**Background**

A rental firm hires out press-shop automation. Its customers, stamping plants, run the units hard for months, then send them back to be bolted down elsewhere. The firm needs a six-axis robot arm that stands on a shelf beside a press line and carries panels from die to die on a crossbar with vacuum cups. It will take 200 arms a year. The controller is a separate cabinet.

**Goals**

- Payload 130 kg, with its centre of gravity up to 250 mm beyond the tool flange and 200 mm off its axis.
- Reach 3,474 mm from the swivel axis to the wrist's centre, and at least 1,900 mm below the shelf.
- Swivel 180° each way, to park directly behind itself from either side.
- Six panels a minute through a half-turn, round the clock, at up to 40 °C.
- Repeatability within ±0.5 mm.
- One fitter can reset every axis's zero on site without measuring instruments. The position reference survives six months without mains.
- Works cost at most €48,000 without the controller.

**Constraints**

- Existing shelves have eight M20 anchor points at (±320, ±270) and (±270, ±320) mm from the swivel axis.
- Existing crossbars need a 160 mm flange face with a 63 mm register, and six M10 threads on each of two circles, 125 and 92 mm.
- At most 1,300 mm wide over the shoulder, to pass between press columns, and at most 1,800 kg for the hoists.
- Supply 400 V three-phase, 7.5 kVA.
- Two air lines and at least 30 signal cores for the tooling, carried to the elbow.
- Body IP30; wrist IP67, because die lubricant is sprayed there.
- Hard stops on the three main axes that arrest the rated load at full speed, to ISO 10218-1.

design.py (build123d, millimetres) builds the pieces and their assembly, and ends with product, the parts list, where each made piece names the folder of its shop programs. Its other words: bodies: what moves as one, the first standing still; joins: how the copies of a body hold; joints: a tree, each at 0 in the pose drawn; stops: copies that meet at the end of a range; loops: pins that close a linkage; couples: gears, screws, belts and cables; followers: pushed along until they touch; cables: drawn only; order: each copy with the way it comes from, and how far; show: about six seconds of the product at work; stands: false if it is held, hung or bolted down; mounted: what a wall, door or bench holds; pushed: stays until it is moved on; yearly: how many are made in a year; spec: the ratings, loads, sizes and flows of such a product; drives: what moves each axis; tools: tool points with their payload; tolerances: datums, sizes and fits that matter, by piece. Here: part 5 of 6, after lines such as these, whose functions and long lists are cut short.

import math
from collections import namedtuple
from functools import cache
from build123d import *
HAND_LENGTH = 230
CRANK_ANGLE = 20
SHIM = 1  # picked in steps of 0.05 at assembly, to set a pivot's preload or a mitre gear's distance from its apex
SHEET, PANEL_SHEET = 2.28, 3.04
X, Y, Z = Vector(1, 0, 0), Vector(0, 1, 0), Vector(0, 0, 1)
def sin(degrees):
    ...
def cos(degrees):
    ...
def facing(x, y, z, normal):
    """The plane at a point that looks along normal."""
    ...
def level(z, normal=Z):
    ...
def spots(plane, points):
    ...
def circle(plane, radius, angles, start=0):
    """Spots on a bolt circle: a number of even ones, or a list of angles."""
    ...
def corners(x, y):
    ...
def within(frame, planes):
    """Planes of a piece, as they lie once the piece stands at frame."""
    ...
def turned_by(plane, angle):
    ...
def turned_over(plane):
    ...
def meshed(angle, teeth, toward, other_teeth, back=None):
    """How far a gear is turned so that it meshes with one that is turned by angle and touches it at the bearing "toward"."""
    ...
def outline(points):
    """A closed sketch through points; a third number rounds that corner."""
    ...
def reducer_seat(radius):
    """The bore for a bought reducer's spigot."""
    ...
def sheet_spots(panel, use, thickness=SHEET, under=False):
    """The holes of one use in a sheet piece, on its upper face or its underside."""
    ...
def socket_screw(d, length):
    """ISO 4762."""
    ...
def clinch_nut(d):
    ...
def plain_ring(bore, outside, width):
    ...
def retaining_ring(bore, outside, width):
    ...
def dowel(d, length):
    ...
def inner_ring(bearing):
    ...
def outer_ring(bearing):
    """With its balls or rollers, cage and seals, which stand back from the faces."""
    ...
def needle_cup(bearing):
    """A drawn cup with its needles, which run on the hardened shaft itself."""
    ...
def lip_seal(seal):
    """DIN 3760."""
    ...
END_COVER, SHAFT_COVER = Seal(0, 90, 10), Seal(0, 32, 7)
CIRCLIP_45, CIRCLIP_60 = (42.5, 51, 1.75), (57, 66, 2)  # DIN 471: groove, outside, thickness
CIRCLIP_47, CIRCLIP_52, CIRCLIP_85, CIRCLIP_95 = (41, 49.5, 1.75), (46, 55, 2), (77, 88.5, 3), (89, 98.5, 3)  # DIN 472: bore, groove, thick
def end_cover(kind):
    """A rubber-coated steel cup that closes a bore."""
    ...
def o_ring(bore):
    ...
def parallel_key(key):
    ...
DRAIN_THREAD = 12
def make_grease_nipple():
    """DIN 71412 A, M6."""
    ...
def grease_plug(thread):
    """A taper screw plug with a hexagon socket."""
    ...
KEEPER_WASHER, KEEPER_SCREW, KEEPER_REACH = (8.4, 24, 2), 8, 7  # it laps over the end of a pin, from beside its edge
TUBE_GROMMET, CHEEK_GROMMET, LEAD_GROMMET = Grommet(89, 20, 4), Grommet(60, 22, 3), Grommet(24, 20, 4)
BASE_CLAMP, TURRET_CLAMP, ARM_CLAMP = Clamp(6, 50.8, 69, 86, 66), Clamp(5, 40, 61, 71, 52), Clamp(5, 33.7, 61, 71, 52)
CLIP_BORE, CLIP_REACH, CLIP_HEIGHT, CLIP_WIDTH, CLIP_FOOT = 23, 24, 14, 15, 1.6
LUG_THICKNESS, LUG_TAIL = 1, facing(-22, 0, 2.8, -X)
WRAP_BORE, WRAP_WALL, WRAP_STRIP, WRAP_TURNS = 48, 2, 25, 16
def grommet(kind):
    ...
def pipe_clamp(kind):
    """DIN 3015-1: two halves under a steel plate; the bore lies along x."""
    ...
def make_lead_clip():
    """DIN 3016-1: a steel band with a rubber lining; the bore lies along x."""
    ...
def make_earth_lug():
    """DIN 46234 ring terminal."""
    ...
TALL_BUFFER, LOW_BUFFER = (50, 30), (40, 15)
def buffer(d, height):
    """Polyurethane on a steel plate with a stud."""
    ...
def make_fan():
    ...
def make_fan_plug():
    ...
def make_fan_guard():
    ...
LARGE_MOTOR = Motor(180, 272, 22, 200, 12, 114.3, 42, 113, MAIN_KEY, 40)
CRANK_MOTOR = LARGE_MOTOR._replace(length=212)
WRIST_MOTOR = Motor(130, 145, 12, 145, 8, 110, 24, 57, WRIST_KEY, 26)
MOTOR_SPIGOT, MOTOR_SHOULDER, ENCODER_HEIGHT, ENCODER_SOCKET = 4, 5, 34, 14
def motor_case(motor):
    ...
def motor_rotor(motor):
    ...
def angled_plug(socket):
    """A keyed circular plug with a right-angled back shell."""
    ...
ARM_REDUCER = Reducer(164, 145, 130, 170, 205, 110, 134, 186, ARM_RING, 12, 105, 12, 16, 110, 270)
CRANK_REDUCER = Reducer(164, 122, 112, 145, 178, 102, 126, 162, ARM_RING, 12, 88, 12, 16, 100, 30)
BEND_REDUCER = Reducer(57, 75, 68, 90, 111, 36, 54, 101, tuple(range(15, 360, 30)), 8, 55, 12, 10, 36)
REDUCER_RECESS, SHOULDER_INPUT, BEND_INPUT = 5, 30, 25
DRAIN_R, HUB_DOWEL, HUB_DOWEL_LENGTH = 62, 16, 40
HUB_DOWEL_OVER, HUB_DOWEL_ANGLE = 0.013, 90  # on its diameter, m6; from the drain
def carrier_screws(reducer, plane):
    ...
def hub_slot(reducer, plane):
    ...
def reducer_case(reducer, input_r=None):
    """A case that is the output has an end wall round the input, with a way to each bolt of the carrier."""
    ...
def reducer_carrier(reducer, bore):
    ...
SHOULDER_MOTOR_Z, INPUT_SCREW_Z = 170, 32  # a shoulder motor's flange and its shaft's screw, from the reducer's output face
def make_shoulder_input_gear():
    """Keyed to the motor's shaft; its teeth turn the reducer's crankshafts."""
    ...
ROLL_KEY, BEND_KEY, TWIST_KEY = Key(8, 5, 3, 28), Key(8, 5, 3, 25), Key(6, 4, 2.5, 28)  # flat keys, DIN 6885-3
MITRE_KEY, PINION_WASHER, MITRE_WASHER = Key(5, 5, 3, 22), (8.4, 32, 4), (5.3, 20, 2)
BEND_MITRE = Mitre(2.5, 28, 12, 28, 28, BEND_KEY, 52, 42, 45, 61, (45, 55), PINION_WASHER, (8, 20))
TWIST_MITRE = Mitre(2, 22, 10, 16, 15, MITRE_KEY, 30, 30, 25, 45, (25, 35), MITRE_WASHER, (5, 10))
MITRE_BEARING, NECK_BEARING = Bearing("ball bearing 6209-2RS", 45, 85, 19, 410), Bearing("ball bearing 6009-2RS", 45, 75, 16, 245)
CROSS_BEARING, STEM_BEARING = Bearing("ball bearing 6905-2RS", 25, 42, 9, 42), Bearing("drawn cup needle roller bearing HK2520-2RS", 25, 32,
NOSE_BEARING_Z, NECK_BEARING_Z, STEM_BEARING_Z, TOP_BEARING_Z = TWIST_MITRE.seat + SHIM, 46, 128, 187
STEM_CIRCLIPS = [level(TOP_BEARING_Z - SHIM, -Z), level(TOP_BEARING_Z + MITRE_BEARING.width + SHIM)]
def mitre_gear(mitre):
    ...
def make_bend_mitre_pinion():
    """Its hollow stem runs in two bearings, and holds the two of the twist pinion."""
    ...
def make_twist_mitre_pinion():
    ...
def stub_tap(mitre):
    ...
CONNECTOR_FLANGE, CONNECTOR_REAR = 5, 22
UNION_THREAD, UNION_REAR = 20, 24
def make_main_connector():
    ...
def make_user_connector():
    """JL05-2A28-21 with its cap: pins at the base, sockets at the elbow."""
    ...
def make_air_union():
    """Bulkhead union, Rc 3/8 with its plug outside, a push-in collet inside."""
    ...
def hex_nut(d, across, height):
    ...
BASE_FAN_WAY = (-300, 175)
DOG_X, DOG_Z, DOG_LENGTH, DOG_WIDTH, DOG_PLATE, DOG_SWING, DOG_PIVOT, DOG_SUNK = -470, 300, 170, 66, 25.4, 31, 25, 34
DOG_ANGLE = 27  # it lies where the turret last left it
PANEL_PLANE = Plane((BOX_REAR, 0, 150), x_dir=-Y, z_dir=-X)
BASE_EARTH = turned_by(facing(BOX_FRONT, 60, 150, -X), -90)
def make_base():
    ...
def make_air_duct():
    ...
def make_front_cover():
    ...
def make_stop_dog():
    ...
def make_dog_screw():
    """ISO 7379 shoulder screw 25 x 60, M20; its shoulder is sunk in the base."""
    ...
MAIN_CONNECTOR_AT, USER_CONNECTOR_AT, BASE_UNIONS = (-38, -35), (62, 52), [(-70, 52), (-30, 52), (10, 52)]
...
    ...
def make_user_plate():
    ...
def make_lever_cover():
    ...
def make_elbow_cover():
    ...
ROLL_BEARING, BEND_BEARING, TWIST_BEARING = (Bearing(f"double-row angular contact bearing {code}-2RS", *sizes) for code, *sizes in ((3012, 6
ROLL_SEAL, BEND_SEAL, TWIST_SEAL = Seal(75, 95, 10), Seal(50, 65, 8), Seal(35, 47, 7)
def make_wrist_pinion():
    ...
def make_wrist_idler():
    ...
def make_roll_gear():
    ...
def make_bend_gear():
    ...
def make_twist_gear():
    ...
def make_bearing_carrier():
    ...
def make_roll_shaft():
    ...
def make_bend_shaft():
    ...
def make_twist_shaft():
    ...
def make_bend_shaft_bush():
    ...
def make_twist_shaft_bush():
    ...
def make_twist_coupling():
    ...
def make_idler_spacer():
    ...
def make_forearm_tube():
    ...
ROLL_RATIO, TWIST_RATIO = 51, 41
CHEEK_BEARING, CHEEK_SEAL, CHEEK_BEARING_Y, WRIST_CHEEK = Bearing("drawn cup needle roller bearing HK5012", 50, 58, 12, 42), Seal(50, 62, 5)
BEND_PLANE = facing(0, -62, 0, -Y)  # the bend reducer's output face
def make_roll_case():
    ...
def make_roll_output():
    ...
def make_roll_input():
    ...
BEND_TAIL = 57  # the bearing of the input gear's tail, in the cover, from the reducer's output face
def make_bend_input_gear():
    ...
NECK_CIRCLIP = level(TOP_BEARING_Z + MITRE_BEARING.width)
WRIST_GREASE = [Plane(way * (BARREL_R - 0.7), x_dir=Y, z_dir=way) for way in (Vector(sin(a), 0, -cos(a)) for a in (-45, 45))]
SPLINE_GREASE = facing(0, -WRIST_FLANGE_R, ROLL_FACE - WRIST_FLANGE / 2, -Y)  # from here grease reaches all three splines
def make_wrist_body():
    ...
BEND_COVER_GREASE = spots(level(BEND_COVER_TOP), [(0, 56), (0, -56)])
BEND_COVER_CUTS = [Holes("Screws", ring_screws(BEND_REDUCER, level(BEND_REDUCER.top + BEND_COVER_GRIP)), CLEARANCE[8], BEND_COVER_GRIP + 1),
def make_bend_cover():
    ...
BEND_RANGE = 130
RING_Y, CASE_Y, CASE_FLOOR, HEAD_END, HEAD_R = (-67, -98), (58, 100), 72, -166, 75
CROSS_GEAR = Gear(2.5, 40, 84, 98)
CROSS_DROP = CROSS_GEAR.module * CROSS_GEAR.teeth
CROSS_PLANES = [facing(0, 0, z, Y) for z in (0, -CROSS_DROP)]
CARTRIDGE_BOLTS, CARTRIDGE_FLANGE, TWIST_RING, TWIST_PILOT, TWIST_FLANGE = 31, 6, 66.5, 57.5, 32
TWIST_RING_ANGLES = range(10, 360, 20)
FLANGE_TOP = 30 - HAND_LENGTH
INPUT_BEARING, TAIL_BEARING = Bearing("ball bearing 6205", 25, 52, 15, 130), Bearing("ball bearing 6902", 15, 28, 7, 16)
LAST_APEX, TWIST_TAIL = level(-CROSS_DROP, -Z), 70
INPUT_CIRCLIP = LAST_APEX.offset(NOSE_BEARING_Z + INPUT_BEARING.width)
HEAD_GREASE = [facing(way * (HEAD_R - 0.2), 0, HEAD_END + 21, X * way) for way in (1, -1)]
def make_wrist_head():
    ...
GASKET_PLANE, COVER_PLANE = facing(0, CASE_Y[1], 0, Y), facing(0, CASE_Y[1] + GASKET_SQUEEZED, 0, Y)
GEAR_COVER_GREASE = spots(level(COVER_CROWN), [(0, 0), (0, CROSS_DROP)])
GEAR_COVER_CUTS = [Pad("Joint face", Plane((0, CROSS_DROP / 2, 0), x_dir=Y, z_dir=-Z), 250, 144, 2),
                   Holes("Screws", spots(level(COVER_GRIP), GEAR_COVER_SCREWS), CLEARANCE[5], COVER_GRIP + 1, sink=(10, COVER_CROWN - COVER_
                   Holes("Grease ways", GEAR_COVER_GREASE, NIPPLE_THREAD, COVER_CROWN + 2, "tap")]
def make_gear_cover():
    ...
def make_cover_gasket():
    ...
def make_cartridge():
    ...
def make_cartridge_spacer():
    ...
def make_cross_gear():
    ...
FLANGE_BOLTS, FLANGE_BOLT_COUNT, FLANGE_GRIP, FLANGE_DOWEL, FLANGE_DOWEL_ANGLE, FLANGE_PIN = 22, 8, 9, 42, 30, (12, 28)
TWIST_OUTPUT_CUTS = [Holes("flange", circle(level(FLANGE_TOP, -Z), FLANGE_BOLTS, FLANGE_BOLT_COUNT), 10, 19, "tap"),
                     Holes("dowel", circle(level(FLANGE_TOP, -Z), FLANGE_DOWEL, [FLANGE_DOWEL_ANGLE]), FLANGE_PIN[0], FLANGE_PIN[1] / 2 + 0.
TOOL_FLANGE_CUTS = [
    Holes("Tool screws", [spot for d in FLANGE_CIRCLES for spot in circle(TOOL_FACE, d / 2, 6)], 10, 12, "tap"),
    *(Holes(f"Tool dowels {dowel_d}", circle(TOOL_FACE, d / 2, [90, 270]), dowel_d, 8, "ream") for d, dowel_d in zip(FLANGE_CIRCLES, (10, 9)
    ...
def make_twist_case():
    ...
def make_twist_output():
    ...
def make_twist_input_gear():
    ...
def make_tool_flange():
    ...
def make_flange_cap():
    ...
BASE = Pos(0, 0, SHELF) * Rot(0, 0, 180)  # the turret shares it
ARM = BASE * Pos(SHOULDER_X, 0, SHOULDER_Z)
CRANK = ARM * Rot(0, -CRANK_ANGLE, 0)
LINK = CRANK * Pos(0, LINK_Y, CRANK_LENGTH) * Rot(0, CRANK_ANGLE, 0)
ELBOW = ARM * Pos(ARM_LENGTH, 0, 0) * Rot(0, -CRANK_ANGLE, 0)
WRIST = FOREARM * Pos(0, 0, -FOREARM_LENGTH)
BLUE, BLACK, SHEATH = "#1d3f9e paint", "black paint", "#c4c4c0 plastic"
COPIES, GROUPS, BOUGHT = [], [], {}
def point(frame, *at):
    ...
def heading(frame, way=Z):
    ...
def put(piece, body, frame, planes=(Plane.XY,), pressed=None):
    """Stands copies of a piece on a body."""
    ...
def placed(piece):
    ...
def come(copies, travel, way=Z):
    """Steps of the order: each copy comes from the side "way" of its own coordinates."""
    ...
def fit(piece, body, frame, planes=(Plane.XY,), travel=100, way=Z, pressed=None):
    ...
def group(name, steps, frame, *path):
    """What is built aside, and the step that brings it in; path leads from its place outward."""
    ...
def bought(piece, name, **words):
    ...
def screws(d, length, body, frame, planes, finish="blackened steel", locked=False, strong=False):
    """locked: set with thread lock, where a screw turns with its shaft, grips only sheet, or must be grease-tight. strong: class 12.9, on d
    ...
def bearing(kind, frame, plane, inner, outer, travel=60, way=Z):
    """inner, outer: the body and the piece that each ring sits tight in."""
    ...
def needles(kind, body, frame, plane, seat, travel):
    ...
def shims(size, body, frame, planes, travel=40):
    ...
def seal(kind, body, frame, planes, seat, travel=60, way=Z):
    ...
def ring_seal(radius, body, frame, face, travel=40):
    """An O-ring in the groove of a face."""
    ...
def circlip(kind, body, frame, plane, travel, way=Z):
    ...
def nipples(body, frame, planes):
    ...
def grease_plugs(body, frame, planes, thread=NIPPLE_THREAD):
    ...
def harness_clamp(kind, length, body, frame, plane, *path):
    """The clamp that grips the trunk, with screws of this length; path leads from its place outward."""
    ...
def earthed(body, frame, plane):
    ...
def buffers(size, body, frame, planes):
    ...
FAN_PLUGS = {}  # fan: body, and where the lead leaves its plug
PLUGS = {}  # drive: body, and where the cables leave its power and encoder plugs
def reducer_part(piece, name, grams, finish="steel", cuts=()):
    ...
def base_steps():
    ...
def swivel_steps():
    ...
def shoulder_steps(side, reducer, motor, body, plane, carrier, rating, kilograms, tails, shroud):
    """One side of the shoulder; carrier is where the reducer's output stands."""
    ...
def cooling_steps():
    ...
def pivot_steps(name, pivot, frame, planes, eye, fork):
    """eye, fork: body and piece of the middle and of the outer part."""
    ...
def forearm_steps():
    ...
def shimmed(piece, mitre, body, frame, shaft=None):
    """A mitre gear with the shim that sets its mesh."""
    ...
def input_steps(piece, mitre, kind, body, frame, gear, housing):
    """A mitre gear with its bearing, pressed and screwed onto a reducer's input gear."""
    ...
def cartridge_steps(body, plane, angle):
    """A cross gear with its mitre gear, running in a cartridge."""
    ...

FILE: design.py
def wrist_steps():
    """The reducers' screws are tightened to 16 (M6), 33 (M8) and 80 Nm (M10). By friction the bend carrier then holds 4900 Nm against its brake's 2230, and the twist case 3000 against 1205."""
    for piece, mitre, hub, grams in (("Bend mitre pinion", BEND_MITRE, "hollow stem with internal spline", 1400), ("Bend mitre gear", BEND_MITRE, "bore 28 with keyway", 400),
                                     ("Twist mitre pinion", TWIST_MITRE, "stem with spline", 620), ("Twist mitre gear", TWIST_MITRE, "bore 15 with keyway", 130)):
        bought(piece, f"hardened mitre gear, module {mitre.module}, {mitre.teeth} teeth, {hub}", material="case-hardening steel 16MnCr5", finish="steel", grams=grams)
    side = WRIST * facing(0, 0, 0, -Y).location
    bend_angle = meshed(0, BEND_MITRE.teeth, 270, BEND_MITRE.teeth, 90)
    upper = meshed(0, TWIST_MITRE.teeth, 90, TWIST_MITRE.teeth, 270)
    lower = meshed(upper, CROSS_GEAR.teeth, 90, CROSS_GEAR.teeth)
    last = meshed(lower, TWIST_MITRE.teeth, 90, TWIST_MITRE.teeth, 270)
    bend = WRIST * BEND_PLANE.location
    steps = fit("Wrist body", "wrist", WRIST) + grease_plugs("wrist", WRIST, [*WRIST_GREASE, SPLINE_GREASE])
    steps += group("wrist pinions", [
        *fit("Bend mitre pinion", "bend shaft", WRIST),
        *bearing(NECK_BEARING, WRIST, level(NECK_BEARING_Z), ("bend shaft", "Bend mitre pinion"), ("wrist", None), 240),
        *circlip("DIN 471 45", "bend shaft", WRIST, STEM_CIRCLIPS[0], 100, -Z),
        *shims(BEND_MITRE.shim, "bend shaft", WRIST, [level(TOP_BEARING_Z - SHIM)], 100),
        *bearing(MITRE_BEARING, WRIST, level(TOP_BEARING_Z), ("bend shaft", "Bend mitre pinion"), ("wrist", None), 100),
        *shims(BEND_MITRE.shim, "bend shaft", WRIST, [NECK_CIRCLIP], 100),
        *circlip("DIN 471 45", "bend shaft", WRIST, STEM_CIRCLIPS[1], 100),
        *needles(STEM_BEARING, "bend shaft", WRIST, level(STEM_BEARING_Z + STEM_BEARING.width, -Z), "Bend mitre pinion", 150),
        *bearing(CROSS_BEARING, WRIST, level(NOSE_BEARING_Z), ("twist shaft", "Twist mitre pinion"), ("bend shaft", "Bend mitre pinion"), way=-Z),
        *group("twist pinion", shimmed("Twist mitre pinion", TWIST_MITRE, "twist shaft", WRIST), WRIST, Z * -180),
        *fit("Twist coupling", "twist shaft", WRIST, travel=130, pressed="Twist mitre pinion")], WRIST, Z * 230)
    steps += circlip("DIN 472 85", "wrist", WRIST, NECK_CIRCLIP, 80)
    steps += needles(CHEEK_BEARING, "wrist", WRIST, facing(0, CHEEK_BEARING_Y, 0, Y), "Wrist body", 60)
    steps += seal(CHEEK_SEAL, "wrist", WRIST, [facing(0, WRIST_CHEEK, 0, -Y)], "Wrist body", way=-Z)
    steps += fit("Wrist head", "head", WRIST, travel=260, way=-Z)
    name = f"cycloidal reducer, 780 Nm, ratio {BEND_REDUCER.ratio}, with main bearing, seal and input gear"
    steps += input_steps("Bend mitre gear", BEND_MITRE, MITRE_BEARING, "bend input", side * Rot(0, 0, bend_angle), reducer_part("Bend reducer input gear", name, 970, cuts=stub_tap(BEND_MITRE)), ("wrist", None))
    unit = put(reducer_part("Bend reducer case", name, 5600, BLUE), "head", bend) + put(reducer_part("Bend reducer carrier", name, 5200), "wrist", bend)
    steps += group("bend reducer", [*come(unit, 10), *ring_seal(BEND_REDUCER.carrier, "wrist", bend, level(0, -Z)), *ring_seal(BEND_REDUCER.body - 4, "head", bend, level(BEND_REDUCER.top))], bend, Z * 80)
    steps += screws(10, 50, "wrist", bend, carrier_screws(BEND_REDUCER, level(BEND_REDUCER.head)), strong=True)
    steps += bearing(CROSS_BEARING, bend, level(BEND_TAIL), ("bend input", "Bend reducer input gear"), ("head", None))
    steps += fit("Bend cover", "head", bend, travel=40) + screws(8, 45, "head", bend, BEND_COVER_CUTS[0].spots, BLUE, strong=True) + nipples("head", bend, BEND_COVER_GREASE)
    steps += cartridge_steps("upper cross gear", CROSS_PLANES[0], upper) + cartridge_steps("lower cross gear", CROSS_PLANES[1], lower)
    steps += fit("Cover gasket", "head", WRIST, [GASKET_PLANE], 40) + fit("Gear cover", "head", WRIST, [COVER_PLANE], 40) + screws(5, 16, "head", WRIST * COVER_PLANE.location, GEAR_COVER_CUTS[1].spots, BLUE)
    steps += grease_plugs("head", WRIST, [*HEAD_GREASE, *within(COVER_PLANE, GEAR_COVER_GREASE)])
    name = f"cycloidal reducer, 450 Nm, ratio {TWIST_RATIO}, with main bearing, seal and input gear"
    apex = WRIST * turned_by(LAST_APEX, last).location
    steps += input_steps("Twist mitre gear", TWIST_MITRE, INPUT_BEARING, "twist input", apex, reducer_part("Twist reducer input gear", name, 170, cuts=stub_tap(TWIST_MITRE)), ("head", None))
    steps += circlip("DIN 472 52", "head", WRIST, INPUT_CIRCLIP, 50) + bearing(TAIL_BEARING, apex, level(TWIST_TAIL), ("twist input", "Twist reducer input gear"), ("flange", None))
    unit = put(reducer_part("Twist reducer case", name, 2200, BLUE), "head", WRIST) + put(reducer_part("Twist reducer output", name, 3200, cuts=TWIST_OUTPUT_CUTS), "flange", WRIST)
    flange_pin = bought("Flange dowel", "hardened dowel pin ISO 8734, {} m6 x {}".format(*FLANGE_PIN), material="bearing steel 100Cr6", finish="steel")
    dowelled = come(unit, 10) + fit(flange_pin, "flange", WRIST, circle(level(FLANGE_TOP + FLANGE_PIN[1] / 2, -Z), FLANGE_DOWEL, [FLANGE_DOWEL_ANGLE]), 60, pressed="Twist reducer output")
    steps += group("twist reducer", [*dowelled, *ring_seal(TWIST_PILOT + 3, "head", WRIST, level(HEAD_END), 60)], WRIST, Z * -80)
    steps += screws(6, 40, "head", WRIST, circle(level(HEAD_END - TWIST_FLANGE + 7, -Z), TWIST_RING, TWIST_RING_ANGLES), strong=True)
    steps += fit("Tool flange", "flange", WRIST, travel=40, way=-Z) + screws(10, 25, "flange", WRIST, TOOL_FLANGE_CUTS[3].spots, locked=True, strong=True)
    return steps + fit("Flange cap", "flange", WRIST, [level(8 - HAND_LENGTH)], 30, -Z, "Tool flange")


def robot_steps():
    first, *steps = base_steps() + swivel_steps() + buffers(LOW_BUFFER, "turret", BASE, [FLOOR_BUFFER, FRONT_BUFFER])
    steps += fit("Crank", "crank", CRANK, travel=450, way=X) + fit("Lower arm", "lower arm", ARM, travel=550, way=X)
    steps += grease_plugs("crank", CRANK, [hub_drain(*CRANK_HUB)], DRAIN_THREAD) + grease_plugs("lower arm", ARM, [hub_drain(*ARM_HUB)], DRAIN_THREAD)
    steps += harness_clamp(ARM_CLAMP, 70, "lower arm", ARM, ARM_HARNESS, Vector(0, -ARM_HARNESS.origin.Y, 68), X * 700) + earthed("lower arm", ARM, ARM_EARTH)
    steps += shoulder_steps("Arm", ARM_REDUCER, LARGE_MOTOR, "lower arm", ARM_PLANE, ARM * ARM_HUB[0].location, 7000, 102, (0, 0), ARM_SHROUD)
    steps += shoulder_steps("Crank", CRANK_REDUCER, CRANK_MOTOR, "crank", CRANK_PLANE, CRANK * CRANK_HUB[0].location, 4900, 57, (180, 180), CRANK_SHROUD) + cooling_steps()
    steps += group("forearm", forearm_steps(), ARM, X * 500) + pivot_steps("Elbow", ELBOW_PIVOT, ARM, ELBOW_PLANES, ("forearm", "Elbow housing"), ("lower arm", "Lower arm"))
    steps += fit("Link", "link", LINK, travel=200, way=Vector(-sin(CRANK_ANGLE), 0, cos(CRANK_ANGLE)))
    steps += pivot_steps("Link", LINK_PIVOT, CRANK, LINK_PLANES, ("link", "Link"), ("crank", "Crank")) + pivot_steps("Link", LINK_PIVOT, ELBOW, LEVER_PLANES, ("link", "Link"), ("forearm", "Elbow housing"))
    steps += buffers(TALL_BUFFER, "lower arm", ARM, spots(level(ARM_BUFFER_Z), ARM_BUFFERS)) + buffers(LOW_BUFFER, "lower arm", ARM, spots(level(ARM_BUFFER_Z), [FOLD_BUFFER]))
    steps += fit("Arm cover", "lower arm", ARM, [level(ARM_HATCH_Z)], 60) + screws(6, 14, "lower arm", ARM * Pos(0, 0, ARM_HATCH_Z), sheet_spots(ARM_COVER, "arm"), BLUE, True)
    return [first, *GROUPS, *steps]


ORDER = robot_steps()


# ---------------------------------------------------------------- harness
FRAMES = {"base": BASE, "turret": BASE, "lower arm": ARM, "forearm": ELBOW}


def on(body, *points):
    return [(body, Vector(point(FRAMES[body], *at))) for at in points]


# The trunk: under the base's floor, up the cable tube, a slack loop behind the turret, between the shoulder hubs, through the lower arm and over the elbow shaft.
# It is clamped in base, turret, lower arm and elbow lever, and twists between the clamps. A bow in the lower arm stores the 100 that the elbow draws out. Cable ties are left out
LOOP = Edge.make_spline([Vector(at) for at in ((-90, 82, 577), (-200, 138, 556), (-280, 150, 510), (-312, 152, 440), (-270, 156, 384), (-190, 160, 372), (-90, 186, 370), (20, 206, 372))])
# Behind the rear panel it makes most of a turn, so that the panel draws out by 150 to be wired, or for a new battery.
SERVICE_LOOP = [(-401, 49, 154), (-383, 2, 180), (-397, -57, 165), (-406, -70, 104), (-369, -30, 58), (-312, -1, 60)]
TRUNK = [*on("base", *SERVICE_LOOP, (-274, 0, 60), (-238, 0, 49), (-195, 0, 33), (-80, 0, 28), (-22, 0, 50), (0, 0, 108), (0, 0, 190), (0, 0, 400)),
         *on("turret", (0, 0, 478), (-25, 22, 550), *(LOOP @ (k / 14) for k in range(15)), (125, 165, 412), (210, 94, 447), (300, 70, 449), (320, 70, 449), (340, 70, 449), (440, 48, 480), (540, 6, 525), (630, 0, 570)),
         *on("lower arm", (0, 0, -10), (110, 2, -35), (220, 12, -50), (350, 25, -100), (438, 28, -111), (472, 28, -111), (530, 6, -100), (570, -45, -62), (620, -82, -20), (680, -70, -4), (715, -20, -22), (755, 14, -48), (810, 18, -58),
             (880, 4, -40)),
         *on("forearm", (-85, 0, 36), (-25, 0, 57), (10, 0, 90), (13, 0, 135), (3, 0, 188), (3, 0, 220))]
TO_SWIVEL, TO_CRANK, TO_SHOULDER, TO_ARM, TO_ELBOW = *(len(SERVICE_LOOP) + count for count in (10, 25, 30, 36)), len(TRUNK)
MAIN_POWER, WRIST_POWER, ENCODER_CABLE, USER_CABLE, AIR_HOSE, FAN_LEAD, BATTERY_LEAD, EARTH_WIRE = 16, 10, 7, 12, 10, 5, 4, 4.5


@cache
def make_spiral_wrap():
    """It guards the slack loop behind the turret."""
    def wound(turns):
        along = (turns + 2) / (WRAP_TURNS + 4)
        return circle(Plane(LOOP @ along, x_dir=Y.cross(LOOP % along), z_dir=LOOP % along), (WRAP_BORE + WRAP_WALL) / 2, [360 * turns])[0]

    with BuildPart() as wrap:
        helix = Edge.make_spline([wound(k / 12).origin for k in range(-6, 12 * WRAP_TURNS + 7)]).trim(0.03, 0.97)
        outward = helix @ 0 - LOOP.closest_points(helix @ 0)[0]
        sweep(Plane(helix @ 0, x_dir=outward, z_dir=helix % 0) * outline(corners(WRAP_WALL / 2, WRAP_STRIP / 2)), helix, is_frenet=True)
    return wrap.part


def packed(sizes, bore):
    """The trunk's section in a bore: the thickest cable first, and each as near the rim as it goes."""
    lanes = []
    for d in sorted(sizes, reverse=True):
        places = ((cos(a) * (bore - d - k) / 2, sin(a) * (bore - d - k) / 2) for k in range(int(bore - d) + 1) for a in range(360))
        lanes.append((next(spot for spot in places if all(math.dist(spot, other) >= (d + size) / 2 for other, size in lanes)), d))
    return [(Vector(spot), d) for spot, d in lanes]


ARM_CABLES = [USER_CABLE, *2 * [AIR_HOSE, EARTH_WIRE], *3 * [WRIST_POWER, ENCODER_CABLE]]
MOTOR_CABLES = [MAIN_POWER, ENCODER_CABLE, FAN_LEAD]
# The trunk closes up behind each branch: the point where the branch leaves, and the free lanes beyond it.
SECTIONS = [(0, packed([*ARM_CABLES, *3 * MOTOR_CABLES, EARTH_WIRE], BASE_CLAMP.bore)), (TO_SWIVEL, packed([*ARM_CABLES, *2 * MOTOR_CABLES, EARTH_WIRE], WRAP_BORE - 3.5)),
            (TO_CRANK, packed([*ARM_CABLES, *MOTOR_CABLES, EARTH_WIRE], TURRET_CLAMP.bore)), (TO_SHOULDER, packed(ARM_CABLES, ARM_CLAMP.bore))]
CLOSING = 3  # points


def in_trunk(d, count):
    """The first count points of the trunk, in the nearest free lanes of this size."""
    lanes = count * [Vector()]
    for start, free in SECTIONS:
        if start < count:
            lane = min((lane for lane in free if lane[1] == d), key=lambda lane: (lane[0] - lanes[start]).length)
            free.remove(lane)
            lanes[start:] = [old + (lane[0] - old) * (min(1, (k + 1) / CLOSING) if start else 1) for k, old in enumerate(lanes[start:])]
    across, points = -Y, []
    for before, (body, here), after, lane in zip([TRUNK[0], *TRUNK], TRUNK, [*TRUNK[1:], TRUNK[-1]], lanes):
        ahead = ((after[1] - here).normalized() + (here - before[1]).normalized() if before[1] != here != after[1] else after[1] - before[1]).normalized()
        across = (across - ahead * across.dot(ahead)).normalized()
        points.append((body, here + across * lane.X + ahead.cross(across) * lane.Y))
    return points


def terminal(body, place):
    """Where a cable ends, and the way that it leaves there."""
    return body, place.position, Vector(heading(place))


def behind(body, plane, at, depth):
    """A terminal behind a panel."""
    return terminal(body, FRAMES[body] * turned_over(spots(plane.offset(PANEL_SHEET - depth), [at])[0]).location)


def cable(d, start, points, end, finish=SHEATH):
    ends = [[body, [round(value, 1) for value in at], [round(value, 3) for value in way]] for body, at, way in (start, end)]
    return {"d": d, "finish": finish, "through": [ends[0], *([body, [round(value, 1) for value in at]] for body, at in points), ends[1]]}


def harness():
    rows = (-13, 0, 13)
    pins = {MAIN_POWER: [(-29, -12), (-29, 12), (-17, 0)], WRIST_POWER: [(-3, y) for y in rows], ENCODER_CABLE: [(x, y) for x in (8, 16) for y in rows],
            FAN_LEAD: [(x, y) for x in (24, 30) for y in rows], EARTH_WIRE: [(35, y) for y in (-15, -5, 5, 15)]}

    def from_connector(d, count, points, end, finish=SHEATH):
        return cable(d, behind("base", PANEL_PLANE, shifted([pins[d].pop(0)], MAIN_CONNECTOR_AT)[0], CONNECTOR_REAR), (in_trunk(d, count) if count else []) + points, end, finish)

    def to_plug(d, count, drive, plug, *points):
        body, *plugs = PLUGS[drive]
        return from_connector(d, count, on(body, *points), terminal(body, plugs[plug]))

    def sided(way, *points):
        return [(x, way * y, z) for x, y, z in points]

    def in_clip(d, clip=LEAD_CLIP, way=1):
        across, height = {MAIN_POWER: (0, -3.5), ENCODER_CABLE: (0, 8), FAN_LEAD: (-6, 6.7)}[d]
        return [clip.from_local_coords((way * x, CLIP_REACH + across, CLIP_HEIGHT + height)) for x in (-CLIP_WIDTH / 2, CLIP_WIDTH / 2)]

    def to_cheek(d, drive):
        """Where a shoulder motor's lead leaves the trunk, and its way through the cheek."""
        x, z = (a + b for a, b in zip(CHEEK_CABLE_WAY, {MAIN_POWER: (6, -8), ENCODER_CABLE: (-10, 0), FAN_LEAD: (0, 12)}[d]))
        if drive == "arm":
            return TO_SHOULDER, [(x, 130, z), (x, 230, z)]
        lane = Vector(in_clip(d, TUB_CLIPS[0])[0]) - in_clip(MAIN_POWER, TUB_CLIPS[0])[0]
        through = {MAIN_POWER: [(422, -178, 463), (469, -225, 463)], ENCODER_CABLE: [(432, -172, 463), (461, -215, 468)], FAN_LEAD: [(420, -172, 472), (445, -215, 478)]}[d]
        return TO_CRANK, [Vector(120, 178, 368) + lane, Vector(212, 125, 374) + lane, *(at for clip in TUB_CLIPS for at in in_clip(d, clip, -1)),
                          Vector(230, -151, 416) + lane, Vector(277, -181, 467) + lane, *in_clip(d, CHEEK_CLIP), *through]

    cables = [cable(USER_CABLE, behind("base", PANEL_PLANE, USER_CONNECTOR_AT, CONNECTOR_REAR), [*on("base", (-453, -36, 181), (-479, 62, 169), (-443, 92, 197), (-392, 62, 187)), *in_trunk(USER_CABLE, TO_ELBOW)[1:], *on("forearm", (18, -6, 260), (50, -16, 282), (72, -48, 282))],
                    behind("forearm", USER_PLANE, ELBOW_CONNECTOR_AT, CONNECTOR_REAR))]
    for base_union, union, bow in zip(BASE_UNIONS, ELBOW_UNIONS, ([(-419, 92, 163), (-389, 57, 144)], [(-412, 79, 177), (-380, 60, 156)])):
        cables.append(cable(AIR_HOSE, behind("base", PANEL_PLANE, base_union, UNION_REAR), [*on("base", *bow), *in_trunk(AIR_HOSE, TO_ELBOW)[1:], *on("forearm", (22, -2, 270 + union[1]), (58, -32, 304 + union[1]))],
                            behind("forearm", USER_PLANE, union, UNION_REAR), "#3070d0 plastic"))
    # the wrist's power cables turn down again in the lever
    down = [(16, 8, 262), (56, 18, 284), (96, 22, 260), (112, 22, 200), (135, 20, 120), (185, 18, 62)]
    for drive, way in (("roll", 1), ("bend", -1)):
        drop = PODS[drive].motor_z
        cables.append(to_plug(WRIST_POWER, TO_ELBOW, drive, 0, *sided(way, *down, (240, 22, 44), (278, 66, 34), (266, 120, 4), (208, 138, -70), (145, 148, drop + 75), (137, 165, drop + 28), (137, 200, drop + 25))))
    cables.append(to_plug(WRIST_POWER, TO_ELBOW, "twist", 0, *sided(0, *down), (245, 8, 48), (288, 58, 38), (294, 110, -2), (310, 116, -65), (345, 114, -100)))
    for k, drive in enumerate(PODS):
        # the encoder cables loop through the outlet box
        outlet = [(30 - 9 * k, 16, 295), (78 - 9 * k, 58, 358), (90 - 9 * k, 104, 366), (90 - 9 * k, 124, 325), (104 - 7 * k, 124, 268 - 6 * k), (150, 108, 262 - 8 * k), (176, 62, 275 - 6 * k), (164 + 7 * k, 20, 245), (180 + 5 * k, 8 * k, 150 - 8 * k)]
        last = {"roll": [(232, 18, 70), (270, 72, 50), (255, 150, -2), (200, 190, -50)], "bend": [(232, -14, 70), (270, -72, 52), (255, -150, 14), (200, -188, -24)], "twist": [(236, 4, 68), (286, 56, 54), (306, 106, 6), (324, 108, -42), (365, 92, -50), (400, 72, -22)]}[drive]
        cables.append(to_plug(ENCODER_CABLE, TO_ELBOW, drive, 1, *outlet, *last))
    for drive, way, end in (("arm", 1, LARGE_MOTOR.length), ("crank", -1, CRANK_MOTOR.length)):
        end += HUB_Y + SHOULDER_MOTOR_Z
        for plug, (d, outside) in enumerate(((MAIN_POWER, [(500, end - 170, 452), (590, end - 70, 454)]), (ENCODER_CABLE, [(488, end - 165, 466), (585, end - 45, 468), (640, end + 10, 500)]))):
            count, inside = to_cheek(d, drive)
            cables.append(to_plug(d, count, drive, plug, *inside, *sided(way, *outside)))
    cables.append(to_plug(MAIN_POWER, TO_SWIVEL, "swivel", 0, (-55, 85, 615), (-110, 160, 628), *in_clip(MAIN_POWER), (-250, 168, 672)))
    cables.append(to_plug(ENCODER_CABLE, TO_SWIVEL, "swivel", 1, (-60, 80, 632), (-115, 150, 640), *in_clip(ENCODER_CABLE), (-222, 150, 705), (-218, 118, 790), (-245, 104, 836)))
    for way, shoulder, foot in ((1, "arm", "left"), (-1, "crank", "right")):
        count, inside = to_cheek(FAN_LEAD, shoulder)
        cables.append(from_connector(FAN_LEAD, count, on("turret", *inside, (485 + 20 * way, way * (315 + 30 * way), 478)), terminal(*FAN_PLUGS[shoulder])))
        cables.append(from_connector(FAN_LEAD, 0, on("base", *sided(way, (-455, 36, 81), (-412, 88, 41), (-342, 86, 46), (-320, 65, 109), (-305, 63, 163), (BASE_FAN_WAY[0], 90, BASE_FAN_WAY[1]), (BASE_FAN_WAY[0] + 2, 135, BASE_FAN_WAY[1] + 2), (-245, 170, 212), (-190, 195, 218), (-110, 255, 190), (-28, 280, 148))),
                                     terminal(*FAN_PLUGS[foot]), "black rubber"))
    cables.append(from_connector(FAN_LEAD, TO_SWIVEL, on("turret", (-80, -30, 620), (-170, -110, 680)), terminal(*FAN_PLUGS["swivel"]), "black rubber"))
    for body, lug, count, points in (("base", BASE_EARTH, 0, [(-440, 0, 116), (-370, 0, 118), (-325, -18, 161), (-316, 14, 187), (-325, 46, 151), (-310, 53, 98), (-285, 60, 100)]), ("turret", TURRET_EARTH, TO_SHOULDER, [(375, 100, 432)]), ("lower arm", ARM_EARTH, TO_ARM, [(310, 54, -118)]),
                                     ("forearm", LEVER_EARTH, TO_ELBOW, [(20, -25, 255), (55, -38, 255), (80, -38, 205), (112, -22, 200)])):
        cables.append(from_connector(EARTH_WIRE, count, on(body, *points), terminal(body, FRAMES[body] * lug.location * LUG_TAIL.location), "#8fb52a rubber"))
    board = STANDOFF_LENGTH + BOARD_THICKNESS
    cables.append(cable(BATTERY_LEAD, behind("base", PANEL_PLANE, (BATTERY_AT[0] + 20, BATTERY_AT[1]), PANEL_SHEET + BATTERY_SIZE[2]), on("base", (-470, -40, 72)), behind("base", PANEL_PLANE, (BOARD_AT[0], BOARD_AT[1] - BOARD_SOCKET_Y), board), "red rubber"))
    return cables + [from_connector(FAN_LEAD, 0, on("base", (-462, -25, 140)), behind("base", PANEL_PLANE, (BOARD_AT[0], BOARD_AT[1] + BOARD_SOCKET_Y), board), "black rubber")]


if __name__ == "__main__":
    assembly = Compound(children=[
        *[at * make_base() for at in placed("Base")],  # Base
        *[at * make_cable_tube() for at in placed("Cable tube")],  # Cable tube
        *[at * make_air_duct() for at in placed("Air duct")],  # Air duct
        *[at * make_front_cover() for at in placed("Front cover")],  # Front cover
        *[at * make_connector_panel() for at in placed("Connector panel")],  # Connector panel
        *[at * make_battery_board() for at in placed("Battery board")],  # Battery board
        *[at * make_turret() for at in placed("Turret")],  # Turret
        *[at * make_stop_dog() for at in placed("Stop dog")],  # Stop dog
        *[at * make_centre_gear() for at in placed("Centre gear")],  # Centre gear
        *[at * make_centring_ring() for at in placed("Centring ring")],  # Centring ring
        *[at * make_swivel_gear_case() for at in placed("Swivel gear case")],  # Swivel gear case
        *[at * make_swivel_idler() for at in placed("Swivel idler")],  # Swivel idler
        *[at * make_swivel_idler_pin() for at in placed("Swivel idler pin")],  # Swivel idler pin
        *[at * make_pinion_cover() for at in placed("Pinion cover")],  # Pinion cover
        *[at * make_swivel_pinion() for at in placed("Swivel pinion")],  # Swivel pinion
        *[at * make_pinion_plug() for at in placed("Pinion plug")],  # Pinion plug
        *[at * make_swivel_shroud() for at in placed("Swivel shroud")],  # Swivel shroud
        *[at * make_crank() for at in placed("Crank")],  # Crank
        *[at * make_lower_arm() for at in placed("Lower arm")],  # Lower arm
        *[at * make_arm_disc() for at in placed("Arm disc")],  # Arm disc
        *[at * make_arm_shroud() for at in placed("Arm shroud")],  # Arm shroud
        *[at * make_crank_disc() for at in placed("Crank disc")],  # Crank disc
        *[at * make_crank_shroud() for at in placed("Crank shroud")],  # Crank shroud
        *[at * make_fan_duct() for at in placed("Fan duct")],  # Fan duct
        *[at * make_bearing_carrier() for at in placed("Bearing carrier")],  # Bearing carrier
        *[at * make_roll_gear() for at in placed("Roll gear")],  # Roll gear
        *[at * make_bend_gear() for at in placed("Bend gear")],  # Bend gear
        *[at * make_twist_gear() for at in placed("Twist gear")],  # Twist gear
        *[at * make_twist_shaft() for at in placed("Twist shaft")],  # Twist shaft
        *[at * make_bend_shaft() for at in placed("Bend shaft")],  # Bend shaft
        *[at * make_roll_shaft() for at in placed("Roll shaft")],  # Roll shaft
        *[at * make_twist_shaft_bush() for at in placed("Twist shaft bush")],  # Twist shaft bush
        *[at * make_bend_shaft_bush() for at in placed("Bend shaft bush")],  # Bend shaft bush
        *[at * make_elbow_housing() for at in placed("Elbow housing")],  # Elbow housing
        *[at * make_forearm_tube() for at in placed("Forearm tube")],  # Forearm tube
        *[at * make_wrist_idler() for at in placed("Wrist idler")],  # Wrist idler
        *[at * make_idler_spacer() for at in placed("Idler spacer")],  # Idler spacer
        *[at * make_motor_plate() for at in placed("Motor plate")],  # Motor plate
        *[at * make_wrist_pinion() for at in placed("Wrist pinion")],  # Wrist pinion
        *[at * make_wrist_body() for at in placed("Wrist body")],  # Wrist body
        *[at * make_twist_coupling() for at in placed("Twist coupling")],  # Twist coupling
        *[at * make_wrist_head() for at in placed("Wrist head")],  # Wrist head
        *[at * make_bend_cover() for at in placed("Bend cover")],  # Bend cover
        *[at * make_cartridge() for at in placed("Cartridge")],  # Cartridge
        *[at * make_cross_gear() for at in placed("Cross gear")],  # Cross gear

        *[at * make_cartridge_spacer() for at in placed("Cartridge spacer")],  # Cartridge spacer
        *[at * make_cover_gasket() for at in placed("Cover gasket")],  # Cover gasket
        *[at * make_gear_cover() for at in placed("Gear cover")],  # Gear cover
        *[at * make_tool_flange() for at in placed("Tool flange")],  # Tool flange
        *[at * make_flange_cap() for at in placed("Flange cap")],  # Flange cap
        *[at * make_user_plate() for at in placed("User plate")],  # User plate
        *[at * make_lever_cover() for at in placed("Lever cover")],  # Lever cover
        *[at * make_outlet_box() for at in placed("Outlet box")],  # Outlet box
        *[at * make_elbow_cover() for at in placed("Elbow cover")],  # Elbow cover
        *[at * make_elbow_shaft() for at in placed("Elbow shaft")],  # Elbow shaft
        *[at * make_elbow_spacer() for at in placed("Elbow spacer")],  # Elbow spacer
        *[at * make_elbow_cap() for at in placed("Elbow cap")],  # Elbow cap
        *[at * make_link() for at in placed("Link")],  # Link
        *[at * make_link_pin() for at in placed("Link pin")],  # Link pin
        *[at * make_link_spacer() for at in placed("Link spacer")],  # Link spacer
        *[at * make_link_cap() for at in placed("Link cap")],  # Link cap
        *[at * make_arm_cover() for at in placed("Arm cover")],  # Arm cover
        *[at * make_air_union() for at in placed("Air union")],  # Air union
        *[at * plain_ring(21, 37, 3) for at in placed("Anchor washer")],  # Anchor washer
        *[at * reducer_carrier(ARM_REDUCER, SHOULDER_INPUT) for at in placed("Arm reducer carrier")],  # Arm reducer carrier
        *[at * reducer_case(ARM_REDUCER) for at in placed("Arm reducer case")],  # Arm reducer case
        *[at * make_shoulder_input_gear() for at in placed("Arm reducer input gear")],  # Arm reducer input gear
        *[at * make_battery() for at in placed("Battery")],  # Battery
        *[at * inner_ring(ROLL_BEARING) for at in placed("Bearing 3012-2RS inner ring")],  # Bearing 3012-2RS inner ring
        *[at * outer_ring(ROLL_BEARING) for at in placed("Bearing 3012-2RS outer ring")],  # Bearing 3012-2RS outer ring
        *[at * inner_ring(WRIST_IDLER_BEARING) for at in placed("Bearing 3204 inner ring")],  # Bearing 3204 inner ring
        *[at * outer_ring(WRIST_IDLER_BEARING) for at in placed("Bearing 3204 outer ring")],  # Bearing 3204 outer ring
        *[at * inner_ring(SWIVEL_IDLER_BEARING) for at in placed("Bearing 3205 inner ring")],  # Bearing 3205 inner ring
        *[at * outer_ring(SWIVEL_IDLER_BEARING) for at in placed("Bearing 3205 outer ring")],  # Bearing 3205 outer ring
        *[at * inner_ring(TWIST_BEARING) for at in placed("Bearing 3907-2RS inner ring")],  # Bearing 3907-2RS inner ring
        *[at * outer_ring(TWIST_BEARING) for at in placed("Bearing 3907-2RS outer ring")],  # Bearing 3907-2RS outer ring
        *[at * inner_ring(BEND_BEARING) for at in placed("Bearing 3910-2RS inner ring")],  # Bearing 3910-2RS inner ring
        *[at * outer_ring(BEND_BEARING) for at in placed("Bearing 3910-2RS outer ring")],  # Bearing 3910-2RS outer ring
        *[at * inner_ring(NECK_BEARING) for at in placed("Bearing 6009-2RS inner ring")],  # Bearing 6009-2RS inner ring
        *[at * outer_ring(NECK_BEARING) for at in placed("Bearing 6009-2RS outer ring")],  # Bearing 6009-2RS outer ring
        *[at * inner_ring(INPUT_BEARING) for at in placed("Bearing 6205 inner ring")],  # Bearing 6205 inner ring
        *[at * outer_ring(INPUT_BEARING) for at in placed("Bearing 6205 outer ring")],  # Bearing 6205 outer ring
        *[at * inner_ring(MITRE_BEARING) for at in placed("Bearing 6209-2RS inner ring")],  # Bearing 6209-2RS inner ring
        *[at * outer_ring(MITRE_BEARING) for at in placed("Bearing 6209-2RS outer ring")],  # Bearing 6209-2RS outer ring
        *[at * inner_ring(CENTRE_BEARING) for at in placed("Bearing 6824 inner ring")],  # Bearing 6824 inner ring
        *[at * outer_ring(CENTRE_BEARING) for at in placed("Bearing 6824 outer ring")],  # Bearing 6824 outer ring
        *[at * inner_ring(TAIL_BEARING) for at in placed("Bearing 6902 inner ring")],  # Bearing 6902 inner ring
        *[at * outer_ring(TAIL_BEARING) for at in placed("Bearing 6902 outer ring")],  # Bearing 6902 outer ring
        *[at * inner_ring(CROSS_BEARING) for at in placed("Bearing 6905-2RS inner ring")],  # Bearing 6905-2RS inner ring
        *[at * outer_ring(CROSS_BEARING) for at in placed("Bearing 6905-2RS outer ring")],  # Bearing 6905-2RS outer ring
        *[at * inner_ring(LINK_PIVOT.bearing) for at in placed("Bearing 32008 inner ring")],  # Bearing 32008 inner ring
        *[at * outer_ring(LINK_PIVOT.bearing) for at in placed("Bearing 32008 outer ring")],  # Bearing 32008 outer ring
        *[at * inner_ring(ELBOW_PIVOT.bearing) for at in placed("Bearing 32013 inner ring")],  # Bearing 32013 inner ring
        *[at * outer_ring(ELBOW_PIVOT.bearing) for at in placed("Bearing 32013 outer ring")],  # Bearing 32013 outer ring
        *[at * needle_cup(STEM_BEARING) for at in placed("Bearing HK2520-2RS")],  # Bearing HK2520-2RS
        *[at * needle_cup(CHEEK_BEARING) for at in placed("Bearing HK5012")],  # Bearing HK5012
        *[at * mitre_gear(BEND_MITRE) for at in placed("Bend mitre gear")],  # Bend mitre gear
        *[at * make_bend_mitre_pinion() for at in placed("Bend mitre pinion")],  # Bend mitre pinion
        *[at * reducer_carrier(BEND_REDUCER, BEND_INPUT) for at in placed("Bend reducer carrier")],  # Bend reducer carrier
        *[at * reducer_case(BEND_REDUCER, BEND_INPUT) for at in placed("Bend reducer case")],  # Bend reducer case
        *[at * make_bend_input_gear() for at in placed("Bend reducer input gear")],  # Bend reducer input gear
        *[at * buffer(*LOW_BUFFER) for at in placed("Buffer 40x15")],  # Buffer 40x15
        *[at * buffer(*TALL_BUFFER) for at in placed("Buffer 50x30")],  # Buffer 50x30
        *[at * retaining_ring(*CIRCLIP_45) for at in placed("Circlip 45")],  # Circlip 45
        *[at * retaining_ring(*CIRCLIP_47) for at in placed("Circlip 47")],  # Circlip 47
        *[at * retaining_ring(*CIRCLIP_52) for at in placed("Circlip 52")],  # Circlip 52
        *[at * retaining_ring(*CIRCLIP_60) for at in placed("Circlip 60")],  # Circlip 60
        *[at * retaining_ring(*CIRCLIP_85) for at in placed("Circlip 85")],  # Circlip 85
        *[at * retaining_ring(*CIRCLIP_95) for at in placed("Circlip 95")],  # Circlip 95
        *[at * clinch_nut(4) for at in placed("Clinch nut M4")],  # Clinch nut M4
        *[at * clinch_nut(5) for at in placed("Clinch nut M5")],  # Clinch nut M5
        *[at * motor_case(CRANK_MOTOR) for at in placed("Crank motor case")],  # Crank motor case
        *[at * motor_rotor(CRANK_MOTOR) for at in placed("Crank motor rotor")],  # Crank motor rotor
        *[at * reducer_carrier(CRANK_REDUCER, SHOULDER_INPUT) for at in placed("Crank reducer carrier")],  # Crank reducer carrier
        *[at * reducer_case(CRANK_REDUCER) for at in placed("Crank reducer case")],  # Crank reducer case
        *[at * make_shoulder_input_gear() for at in placed("Crank reducer input gear")],  # Crank reducer input gear
        *[at * make_dog_screw() for at in placed("Dog screw")],  # Dog screw
        *[at * dowel(12, 30) for at in placed("Dowel 12x30")],  # Dowel 12x30
        *[at * dowel(20, 80) for at in placed("Dowel 20x80")],  # Dowel 20x80
        *[at * make_earth_lug() for at in placed("Earth lug")],  # Earth lug
        *[at * end_cover(SHAFT_COVER) for at in placed("End cover 32")],  # End cover 32
        *[at * end_cover(END_COVER) for at in placed("End cover 90")],  # End cover 90
        *[at * make_fan() for at in placed("Fan")],  # Fan
        *[at * make_fan_guard() for at in placed("Fan guard")],  # Fan guard
        *[at * dowel(*FLANGE_PIN) for at in placed("Flange dowel")],  # Flange dowel
        *[at * plain_ring(*MITRE_WASHER) for at in placed("Gear washer 20")],  # Gear washer 20
        *[at * plain_ring(*PINION_WASHER) for at in placed("Gear washer 32")],  # Gear washer 32
        *[at * make_grease_nipple() for at in placed("Grease nipple")],  # Grease nipple
        *[at * grease_plug(6) for at in placed("Grease plug M6")],  # Grease plug M6
        *[at * grease_plug(12) for at in placed("Grease plug M12")],  # Grease plug M12
        *[at * grommet(LEAD_GROMMET) for at in placed("Grommet 24")],  # Grommet 24
        *[at * grommet(CHEEK_GROMMET) for at in placed("Grommet 60")],  # Grommet 60
        *[at * grommet(TUBE_GROMMET) for at in placed("Grommet 89")],  # Grommet 89
        *[at * pipe_clamp(ARM_CLAMP) for at in placed("Harness clamp 34")],  # Harness clamp 34
        *[at * pipe_clamp(TURRET_CLAMP) for at in placed("Harness clamp 40")],  # Harness clamp 40
        *[at * pipe_clamp(BASE_CLAMP) for at in placed("Harness clamp 51")],  # Harness clamp 51
        *[at * dowel(HUB_DOWEL + HUB_DOWEL_OVER, HUB_DOWEL_LENGTH) for at in placed("Hub dowel")],  # Hub dowel
        *[at * plain_ring(*KEEPER_WASHER) for at in placed("Keeper washer")],  # Keeper washer
        *[at * parallel_key(MITRE_KEY) for at in placed("Key 5x5x22")],  # Key 5x5x22
        *[at * parallel_key(TWIST_KEY) for at in placed("Key 6x4x28")],  # Key 6x4x28
        *[at * parallel_key(BEND_KEY) for at in placed("Key 8x5x25")],  # Key 8x5x25
        *[at * parallel_key(ROLL_KEY) for at in placed("Key 8x5x28")],  # Key 8x5x28
        *[at * motor_case(LARGE_MOTOR) for at in placed("Large motor case")],  # Large motor case
        *[at * motor_rotor(LARGE_MOTOR) for at in placed("Large motor rotor")],  # Large motor rotor
        *[at * make_lead_clip() for at in placed("Lead clip")],  # Lead clip
        *[at * lip_seal(TWIST_SEAL) for at in placed("Lip seal 35x47x7")],  # Lip seal 35x47x7
        *[at * lip_seal(CHEEK_SEAL) for at in placed("Lip seal 50x62x5")],  # Lip seal 50x62x5
        *[at * lip_seal(BEND_SEAL) for at in placed("Lip seal 50x65x8")],  # Lip seal 50x65x8
        *[at * lip_seal(LINK_PIVOT.seal) for at in placed("Lip seal 50x68x7")],  # Lip seal 50x68x7
        *[at * lip_seal(INPUT_SEAL) for at in placed("Lip seal 60x80x10")],  # Lip seal 60x80x10
        *[at * lip_seal(ROLL_SEAL) for at in placed("Lip seal 75x95x10")],  # Lip seal 75x95x10
        *[at * lip_seal(ELBOW_PIVOT.seal) for at in placed("Lip seal 80x100x10")],  # Lip seal 80x100x10
        *[at * lip_seal(TUBE_SEAL) for at in placed("Lip seal 95x115x12")],  # Lip seal 95x115x12
        *[at * make_main_connector() for at in placed("Main connector")],  # Main connector
        *[at * hex_nut(6, 10, 5.2) for at in placed("Nut M6")],  # Nut M6
        *[at * o_ring(45) for at in placed("O-ring 45x3")],  # O-ring 45x3
        *[at * o_ring(93) for at in placed("O-ring 93x3")],  # O-ring 93x3
        *[at * o_ring(118) for at in placed("O-ring 118x3")],  # O-ring 118x3
        *[at * o_ring(133) for at in placed("O-ring 133x3")],  # O-ring 133x3
        *[at * o_ring(152) for at in placed("O-ring 152x3")],  # O-ring 152x3
        *[at * o_ring(169) for at in placed("O-ring 169x3")],  # O-ring 169x3
        *[at * o_ring(221) for at in placed("O-ring 221x3")],  # O-ring 221x3
        *[at * o_ring(257) for at in placed("O-ring 257x3")],  # O-ring 257x3
        *[at * o_ring(279) for at in placed("O-ring 279x3")],  # O-ring 279x3
        *[at * o_ring(329) for at in placed("O-ring 329x3")],  # O-ring 329x3
        *[at * o_ring(413) for at in placed("O-ring 413x3")],  # O-ring 413x3
        *[at * socket_screw(5, 10) for at in placed("Painted screw M5x10, thread lock")],  # Painted screw M5x10, thread lock
        *[at * socket_screw(5, 12) for at in placed("Painted screw M5x12, thread lock")],  # Painted screw M5x12, thread lock
        *[at * socket_screw(5, 16) for at in placed("Painted screw M5x16")],  # Painted screw M5x16
        *[at * socket_screw(6, 14) for at in placed("Painted screw M6x14, thread lock")],  # Painted screw M6x14, thread lock
        *[at * socket_screw(6, 16) for at in placed("Painted screw M6x16")],  # Painted screw M6x16
        *[at * socket_screw(8, 20) for at in placed("Painted screw M8x20")],  # Painted screw M8x20
        *[at * socket_screw(8, 25) for at in placed("Painted screw M8x25")],  # Painted screw M8x25
        *[at * socket_screw(8, 45) for at in placed("Painted screw M8x45")],  # Painted screw M8x45
        *[at * socket_screw(8, 80) for at in placed("Painted screw M8x80")],  # Painted screw M8x80
        *[at * socket_screw(10, 30) for at in placed("Painted screw M10x30")],  # Painted screw M10x30
        *[at * socket_screw(10, 45) for at in placed("Painted screw M10x45")],  # Painted screw M10x45
        *[at * socket_screw(12, 60) for at in placed("Painted screw M12x60")],  # Painted screw M12x60
        *[at * make_fan_plug() for at in placed("Plug 10")],  # Plug 10
        *[at * angled_plug(ENCODER_SOCKET) for at in placed("Plug 14")],  # Plug 14
        *[at * angled_plug(WRIST_MOTOR.socket) for at in placed("Plug 26")],  # Plug 26
        *[at * angled_plug(LARGE_MOTOR.socket) for at in placed("Plug 40")],  # Plug 40
        *[at * make_roll_case() for at in placed("Roll reducer case")],  # Roll reducer case
        *[at * make_roll_input() for at in placed("Roll reducer input")],  # Roll reducer input
        *[at * make_roll_output() for at in placed("Roll reducer output")],  # Roll reducer output
        *[at * socket_screw(3, 6) for at in placed("Screw M3x6, thread lock")],  # Screw M3x6, thread lock
        *[at * socket_screw(4, 10) for at in placed("Screw M4x10")],  # Screw M4x10
        *[at * socket_screw(4, 12) for at in placed("Screw M4x12")],  # Screw M4x12
        *[at * socket_screw(5, 10) for at in placed("Screw M5x10, thread lock")],  # Screw M5x10, thread lock
        *[at * socket_screw(5, 12) for at in placed("Screw M5x12, thread lock")],  # Screw M5x12, thread lock
        *[at * socket_screw(5, 45) for at in placed("Screw M5x45")],  # Screw M5x45
        *[at * socket_screw(6, 10) for at in placed("Screw M6x10")],  # Screw M6x10
        *[at * socket_screw(6, 12) for at in placed("Screw M6x12, thread lock")],  # Screw M6x12, thread lock
        *[at * socket_screw(6, 16) for at in placed("Screw M6x16, thread lock")],  # Screw M6x16, thread lock
        *[at * socket_screw(6, 40) for at in placed("Screw M6x40")],  # Screw M6x40
        *[at * socket_screw(6, 70) for at in placed("Screw M6x70, thread lock")],  # Screw M6x70, thread lock
        *[at * socket_screw(6, 80) for at in placed("Screw M6x80, thread lock")],  # Screw M6x80, thread lock
        *[at * socket_screw(8, 12) for at in placed("Screw M8x12, thread lock")],  # Screw M8x12, thread lock
        *[at * socket_screw(8, 20) for at in placed("Screw M8x20, thread lock")],  # Screw M8x20, thread lock
        *[at * socket_screw(8, 50) for at in placed("Screw M8x50, thread lock")],  # Screw M8x50, thread lock
        *[at * socket_screw(10, 25) for at in placed("Screw M10x25, thread lock")],  # Screw M10x25, thread lock
        *[at * socket_screw(10, 35) for at in placed("Screw M10x35")],  # Screw M10x35
        *[at * socket_screw(10, 50) for at in placed("Screw M10x50")],  # Screw M10x50
        *[at * socket_screw(12, 40) for at in placed("Screw M12x40")],  # Screw M12x40
        *[at * socket_screw(12, 50) for at in placed("Screw M12x50, thread lock")],  # Screw M12x50, thread lock
        *[at * socket_screw(12, 55) for at in placed("Screw M12x55")],  # Screw M12x55
        *[at * socket_screw(12, 65) for at in placed("Screw M12x65, thread lock")],  # Screw M12x65, thread lock
        *[at * socket_screw(16, 55) for at in placed("Screw M16x55")],  # Screw M16x55
        *[at * socket_screw(16, 130) for at in placed("Screw M16x130")],  # Screw M16x130
        *[at * socket_screw(16, 140) for at in placed("Screw M16x140")],  # Screw M16x140
        *[at * socket_screw(20, 70) for at in placed("Screw M20x70")],  # Screw M20x70
        *[at * shim(25, 35) for at in placed("Shim 25x35")],  # Shim 25x35
        *[at * shim(45, 55) for at in placed("Shim 45x55")],  # Shim 45x55
        *[at * shim(55, 68) for at in placed("Shim 55x68")],  # Shim 55x68
        *[at * shim(80, 100) for at in placed("Shim 80x100")],  # Shim 80x100
        *[at * make_spiral_wrap() for at in placed("Spiral wrap")],  # Spiral wrap
        *[at * make_standoff() for at in placed("Standoff")],  # Standoff
        *[at * make_swivel_carrier() for at in placed("Swivel reducer carrier")],  # Swivel reducer carrier
        *[at * make_swivel_case() for at in placed("Swivel reducer case")],  # Swivel reducer case
        *[at * make_swivel_input() for at in placed("Swivel reducer input")],  # Swivel reducer input
        *[at * mitre_gear(TWIST_MITRE) for at in placed("Twist mitre gear")],  # Twist mitre gear
        *[at * make_twist_mitre_pinion() for at in placed("Twist mitre pinion")],  # Twist mitre pinion
        *[at * make_twist_case() for at in placed("Twist reducer case")],  # Twist reducer case
        *[at * make_twist_input_gear() for at in placed("Twist reducer input gear")],  # Twist reducer input gear
        *[at * make_twist_output() for at in placed("Twist reducer output")],  # Twist reducer output
        *[at * hex_nut(UNION_THREAD, 24, 6) for at in placed("Union nut")],  # Union nut
        *[at * make_user_connector() for at in placed("User connector")],  # User connector
        *[at * make_user_connector() for at in placed("User socket")],  # User socket
        *[at * motor_case(WRIST_MOTOR) for at in placed("Wrist motor case")],  # Wrist motor case
        *[at * motor_rotor(WRIST_MOTOR) for at in placed("Wrist motor rotor")],  # Wrist motor rotor
    ])

# ---------------------------------------------------------------- the product
GEAR_STEEL, CAST_ALUMINIUM = "case-hardening steel 16MnCr5", "aluminium A356"  # the foundry heat-treats it to T6 before it is machined
MADE = [
    ("ductile iron", BLUE, ["Base", "Turret", "Lower arm", "Crank", "Wrist body"]),
    (CAST_ALUMINIUM, BLUE, ["Swivel gear case", "Link", "Elbow housing", "Forearm tube", "Wrist head", "Gear cover"]),
    ("steel DC01", BLUE, ["Air duct", "Front cover", "Connector panel", "Pinion cover", "Arm cover", "User plate", "Lever cover", "Elbow cover"]),
    ("steel DC01", BLACK, ["Swivel shroud", "Arm shroud", "Crank shroud", "Fan duct", "Outlet box"]),
    ("steel C45", BLUE, ["Arm disc", "Crank disc", "Elbow cap", "Link cap"]),
    ("mild steel S235", BLUE, ["Motor plate"]),
    ("aluminium 6061-T6", BLUE, ["Bend cover", "Bearing carrier"]),
    ("aluminium 6061-T6", "aluminium", ["Flange cap"]),
    ("structural steel S355", "zinc steel", ["Stop dog"]),
    ("mild steel S235", "steel", ["Cable tube", "Centring ring"]),
    ("steel C45", "steel", ["Pinion plug", "Elbow spacer", "Link spacer", "Idler spacer", "Cartridge spacer"]),
    ("steel C45", "#b5a642 zinc steel", ["Tool flange"]),
    ("alloy steel 42CrMo4", "steel", ["Swivel idler pin", "Elbow shaft", "Link pin", "Roll shaft", "Bend shaft", "Twist shaft", "Twist coupling"]),
    (GEAR_STEEL, "steel", ["Centre gear", "Swivel idler", "Swivel pinion", "Wrist pinion", "Wrist idler", "Roll gear", "Bend gear", "Twist gear", "Cross gear", "Cartridge"]),
    ("PTFE", "black plastic", ["Bend shaft bush", "Twist shaft bush"]),  # a bearing grade, filled with 25% of carbon and graphite
    ("rubber NBR", "black rubber", ["Cover gasket"]),
    ("FR4", "green plastic", ["Battery board"]),
]


def copy_of(piece, body):
    return next(copy.name for copy in COPIES if copy.piece == piece and copy.body == body)


def seat_of(copy):
    """The nearest copy of the piece that it is pressed into."""
    seats = [other for other in COPIES if other.piece == copy.pressed and other.body == copy.body]
    return min(seats, key=lambda other: (other.place.position - copy.place.position).length).name


def hinge(name, parent, body, frame, axis, travel=None):
    return {"name": name, "type": "hinge", "on": parent, "moves": body, "at": point(frame, 0, 0, 0), "axis": heading(frame, axis), **({"range": travel} if travel else {})}


def spins(body, parent, frame, axis=Z):
    return hinge(body, parent, body, frame, axis)


def geared(follower, driver, ratio, gear, other):
    return {"follows": follower, "drive": driver, "ratio": ratio, "between": [copy_of(gear, follower), copy_of(other, driver)]}


def reduced(follower, joint, ratio, piece, output):
    return {"follows": follower, "drive": joint, "ratio": ratio, "between": [f"{piece}-1", f"{output}-1"], "unit": True}


def drive(joint, motor, piece, parent, rated, peak, speed, **words):
    case = min((copy for copy in COPIES if copy.piece == f"{piece} case" and copy.body == parent), key=lambda copy: (copy.place.position - next(other for other in COPIES if other.body == f"{motor} rotor").place.position).length)
    return {"joint": joint, "by": [case.name, copy_of(f"{piece} rotor", f"{motor} rotor")], "rated": rated, "peak": peak, "speed": speed, "brake": True, **words}


def clocked(plane, face_r, pilot_r, pilot_z, slot):
    """The tolerances of a face with a pilot and a dowel's slot."""
    datums = [list(plane.from_local_coords(at)) for at in ((face_r, 0, 0), (pilot_r, 0, pilot_z))]
    return {"general": "ISO 2768-mK", "datums": datums, "features": [{"at": list(slot.on.from_local_coords((0, slot.width / 2, -slot.depth / 2))), "place": 0.05}]}


def hub_tolerances(plane, reducer):
    return clocked(plane, reducer.output - 4, reducer_seat(reducer.output) / 2, 2, hub_slot(reducer, plane))


ELBOW_STOPS, DOG_STOPS = [-71 - CRANK_ANGLE, 71 - CRANK_ANGLE], [-DOG_SWING - DOG_ANGLE, DOG_SWING - DOG_ANGLE]
JOINTS = [
    hinge("swivel", "base", "turret", BASE, Z, [-180, 180]),
    hinge("lift", "turret", "lower arm", ARM, -Y, [-70, 130]),
    hinge("crank", "turret", "crank", ARM, -Y, [-70 - CRANK_ANGLE, 95 - CRANK_ANGLE]),
    hinge("elbow", "lower arm", "forearm", ELBOW, -Y, ELBOW_STOPS),
    hinge("link", "crank", "link", LINK, -Y),
    hinge("roll", "forearm", "wrist", WRIST, Z, [-360, 360]),
    hinge("bend", "wrist", "head", WRIST, -Y, [-BEND_RANGE, BEND_RANGE]),
    hinge("twist", "head", "flange", WRIST, -Z, [-360, 360]),
    hinge("stop dog", "base", "stop dog", BASE * Pos(DOG_X, 0, DOG_Z), Z, DOG_STOPS),
    spins("centre gear", "turret", BASE),
    spins("swivel idler", "turret", BASE * Pos(SWIVEL_IDLER_X, 0, SWIVEL_MESH)),
    spins("swivel rotor", "turret", BASE * SWIVEL_MOTOR_PLANE.location),
    spins("arm rotor", "turret", ARM, -Y),
    spins("crank rotor", "turret", ARM, -Y),
    *(spins(f"{name} {part}", "forearm", ELBOW * pod_plane(pod).location * Pos(x, 0, MESH_DROP)) for name, pod in PODS.items() for part, x in (("idler", IDLER_AT), ("rotor", 0))),
    spins("roll shaft", "forearm", WRIST),
    spins("bend shaft", "wrist", WRIST),
    spins("twist shaft", "wrist", WRIST),
    spins("bend input", "wrist", WRIST, -Y),
    spins("upper cross gear", "wrist", WRIST, Y),
    spins("lower cross gear", "head", WRIST * Pos(0, 0, -CROSS_DROP), Y),
    spins("twist input", "head", WRIST, -Z),
]
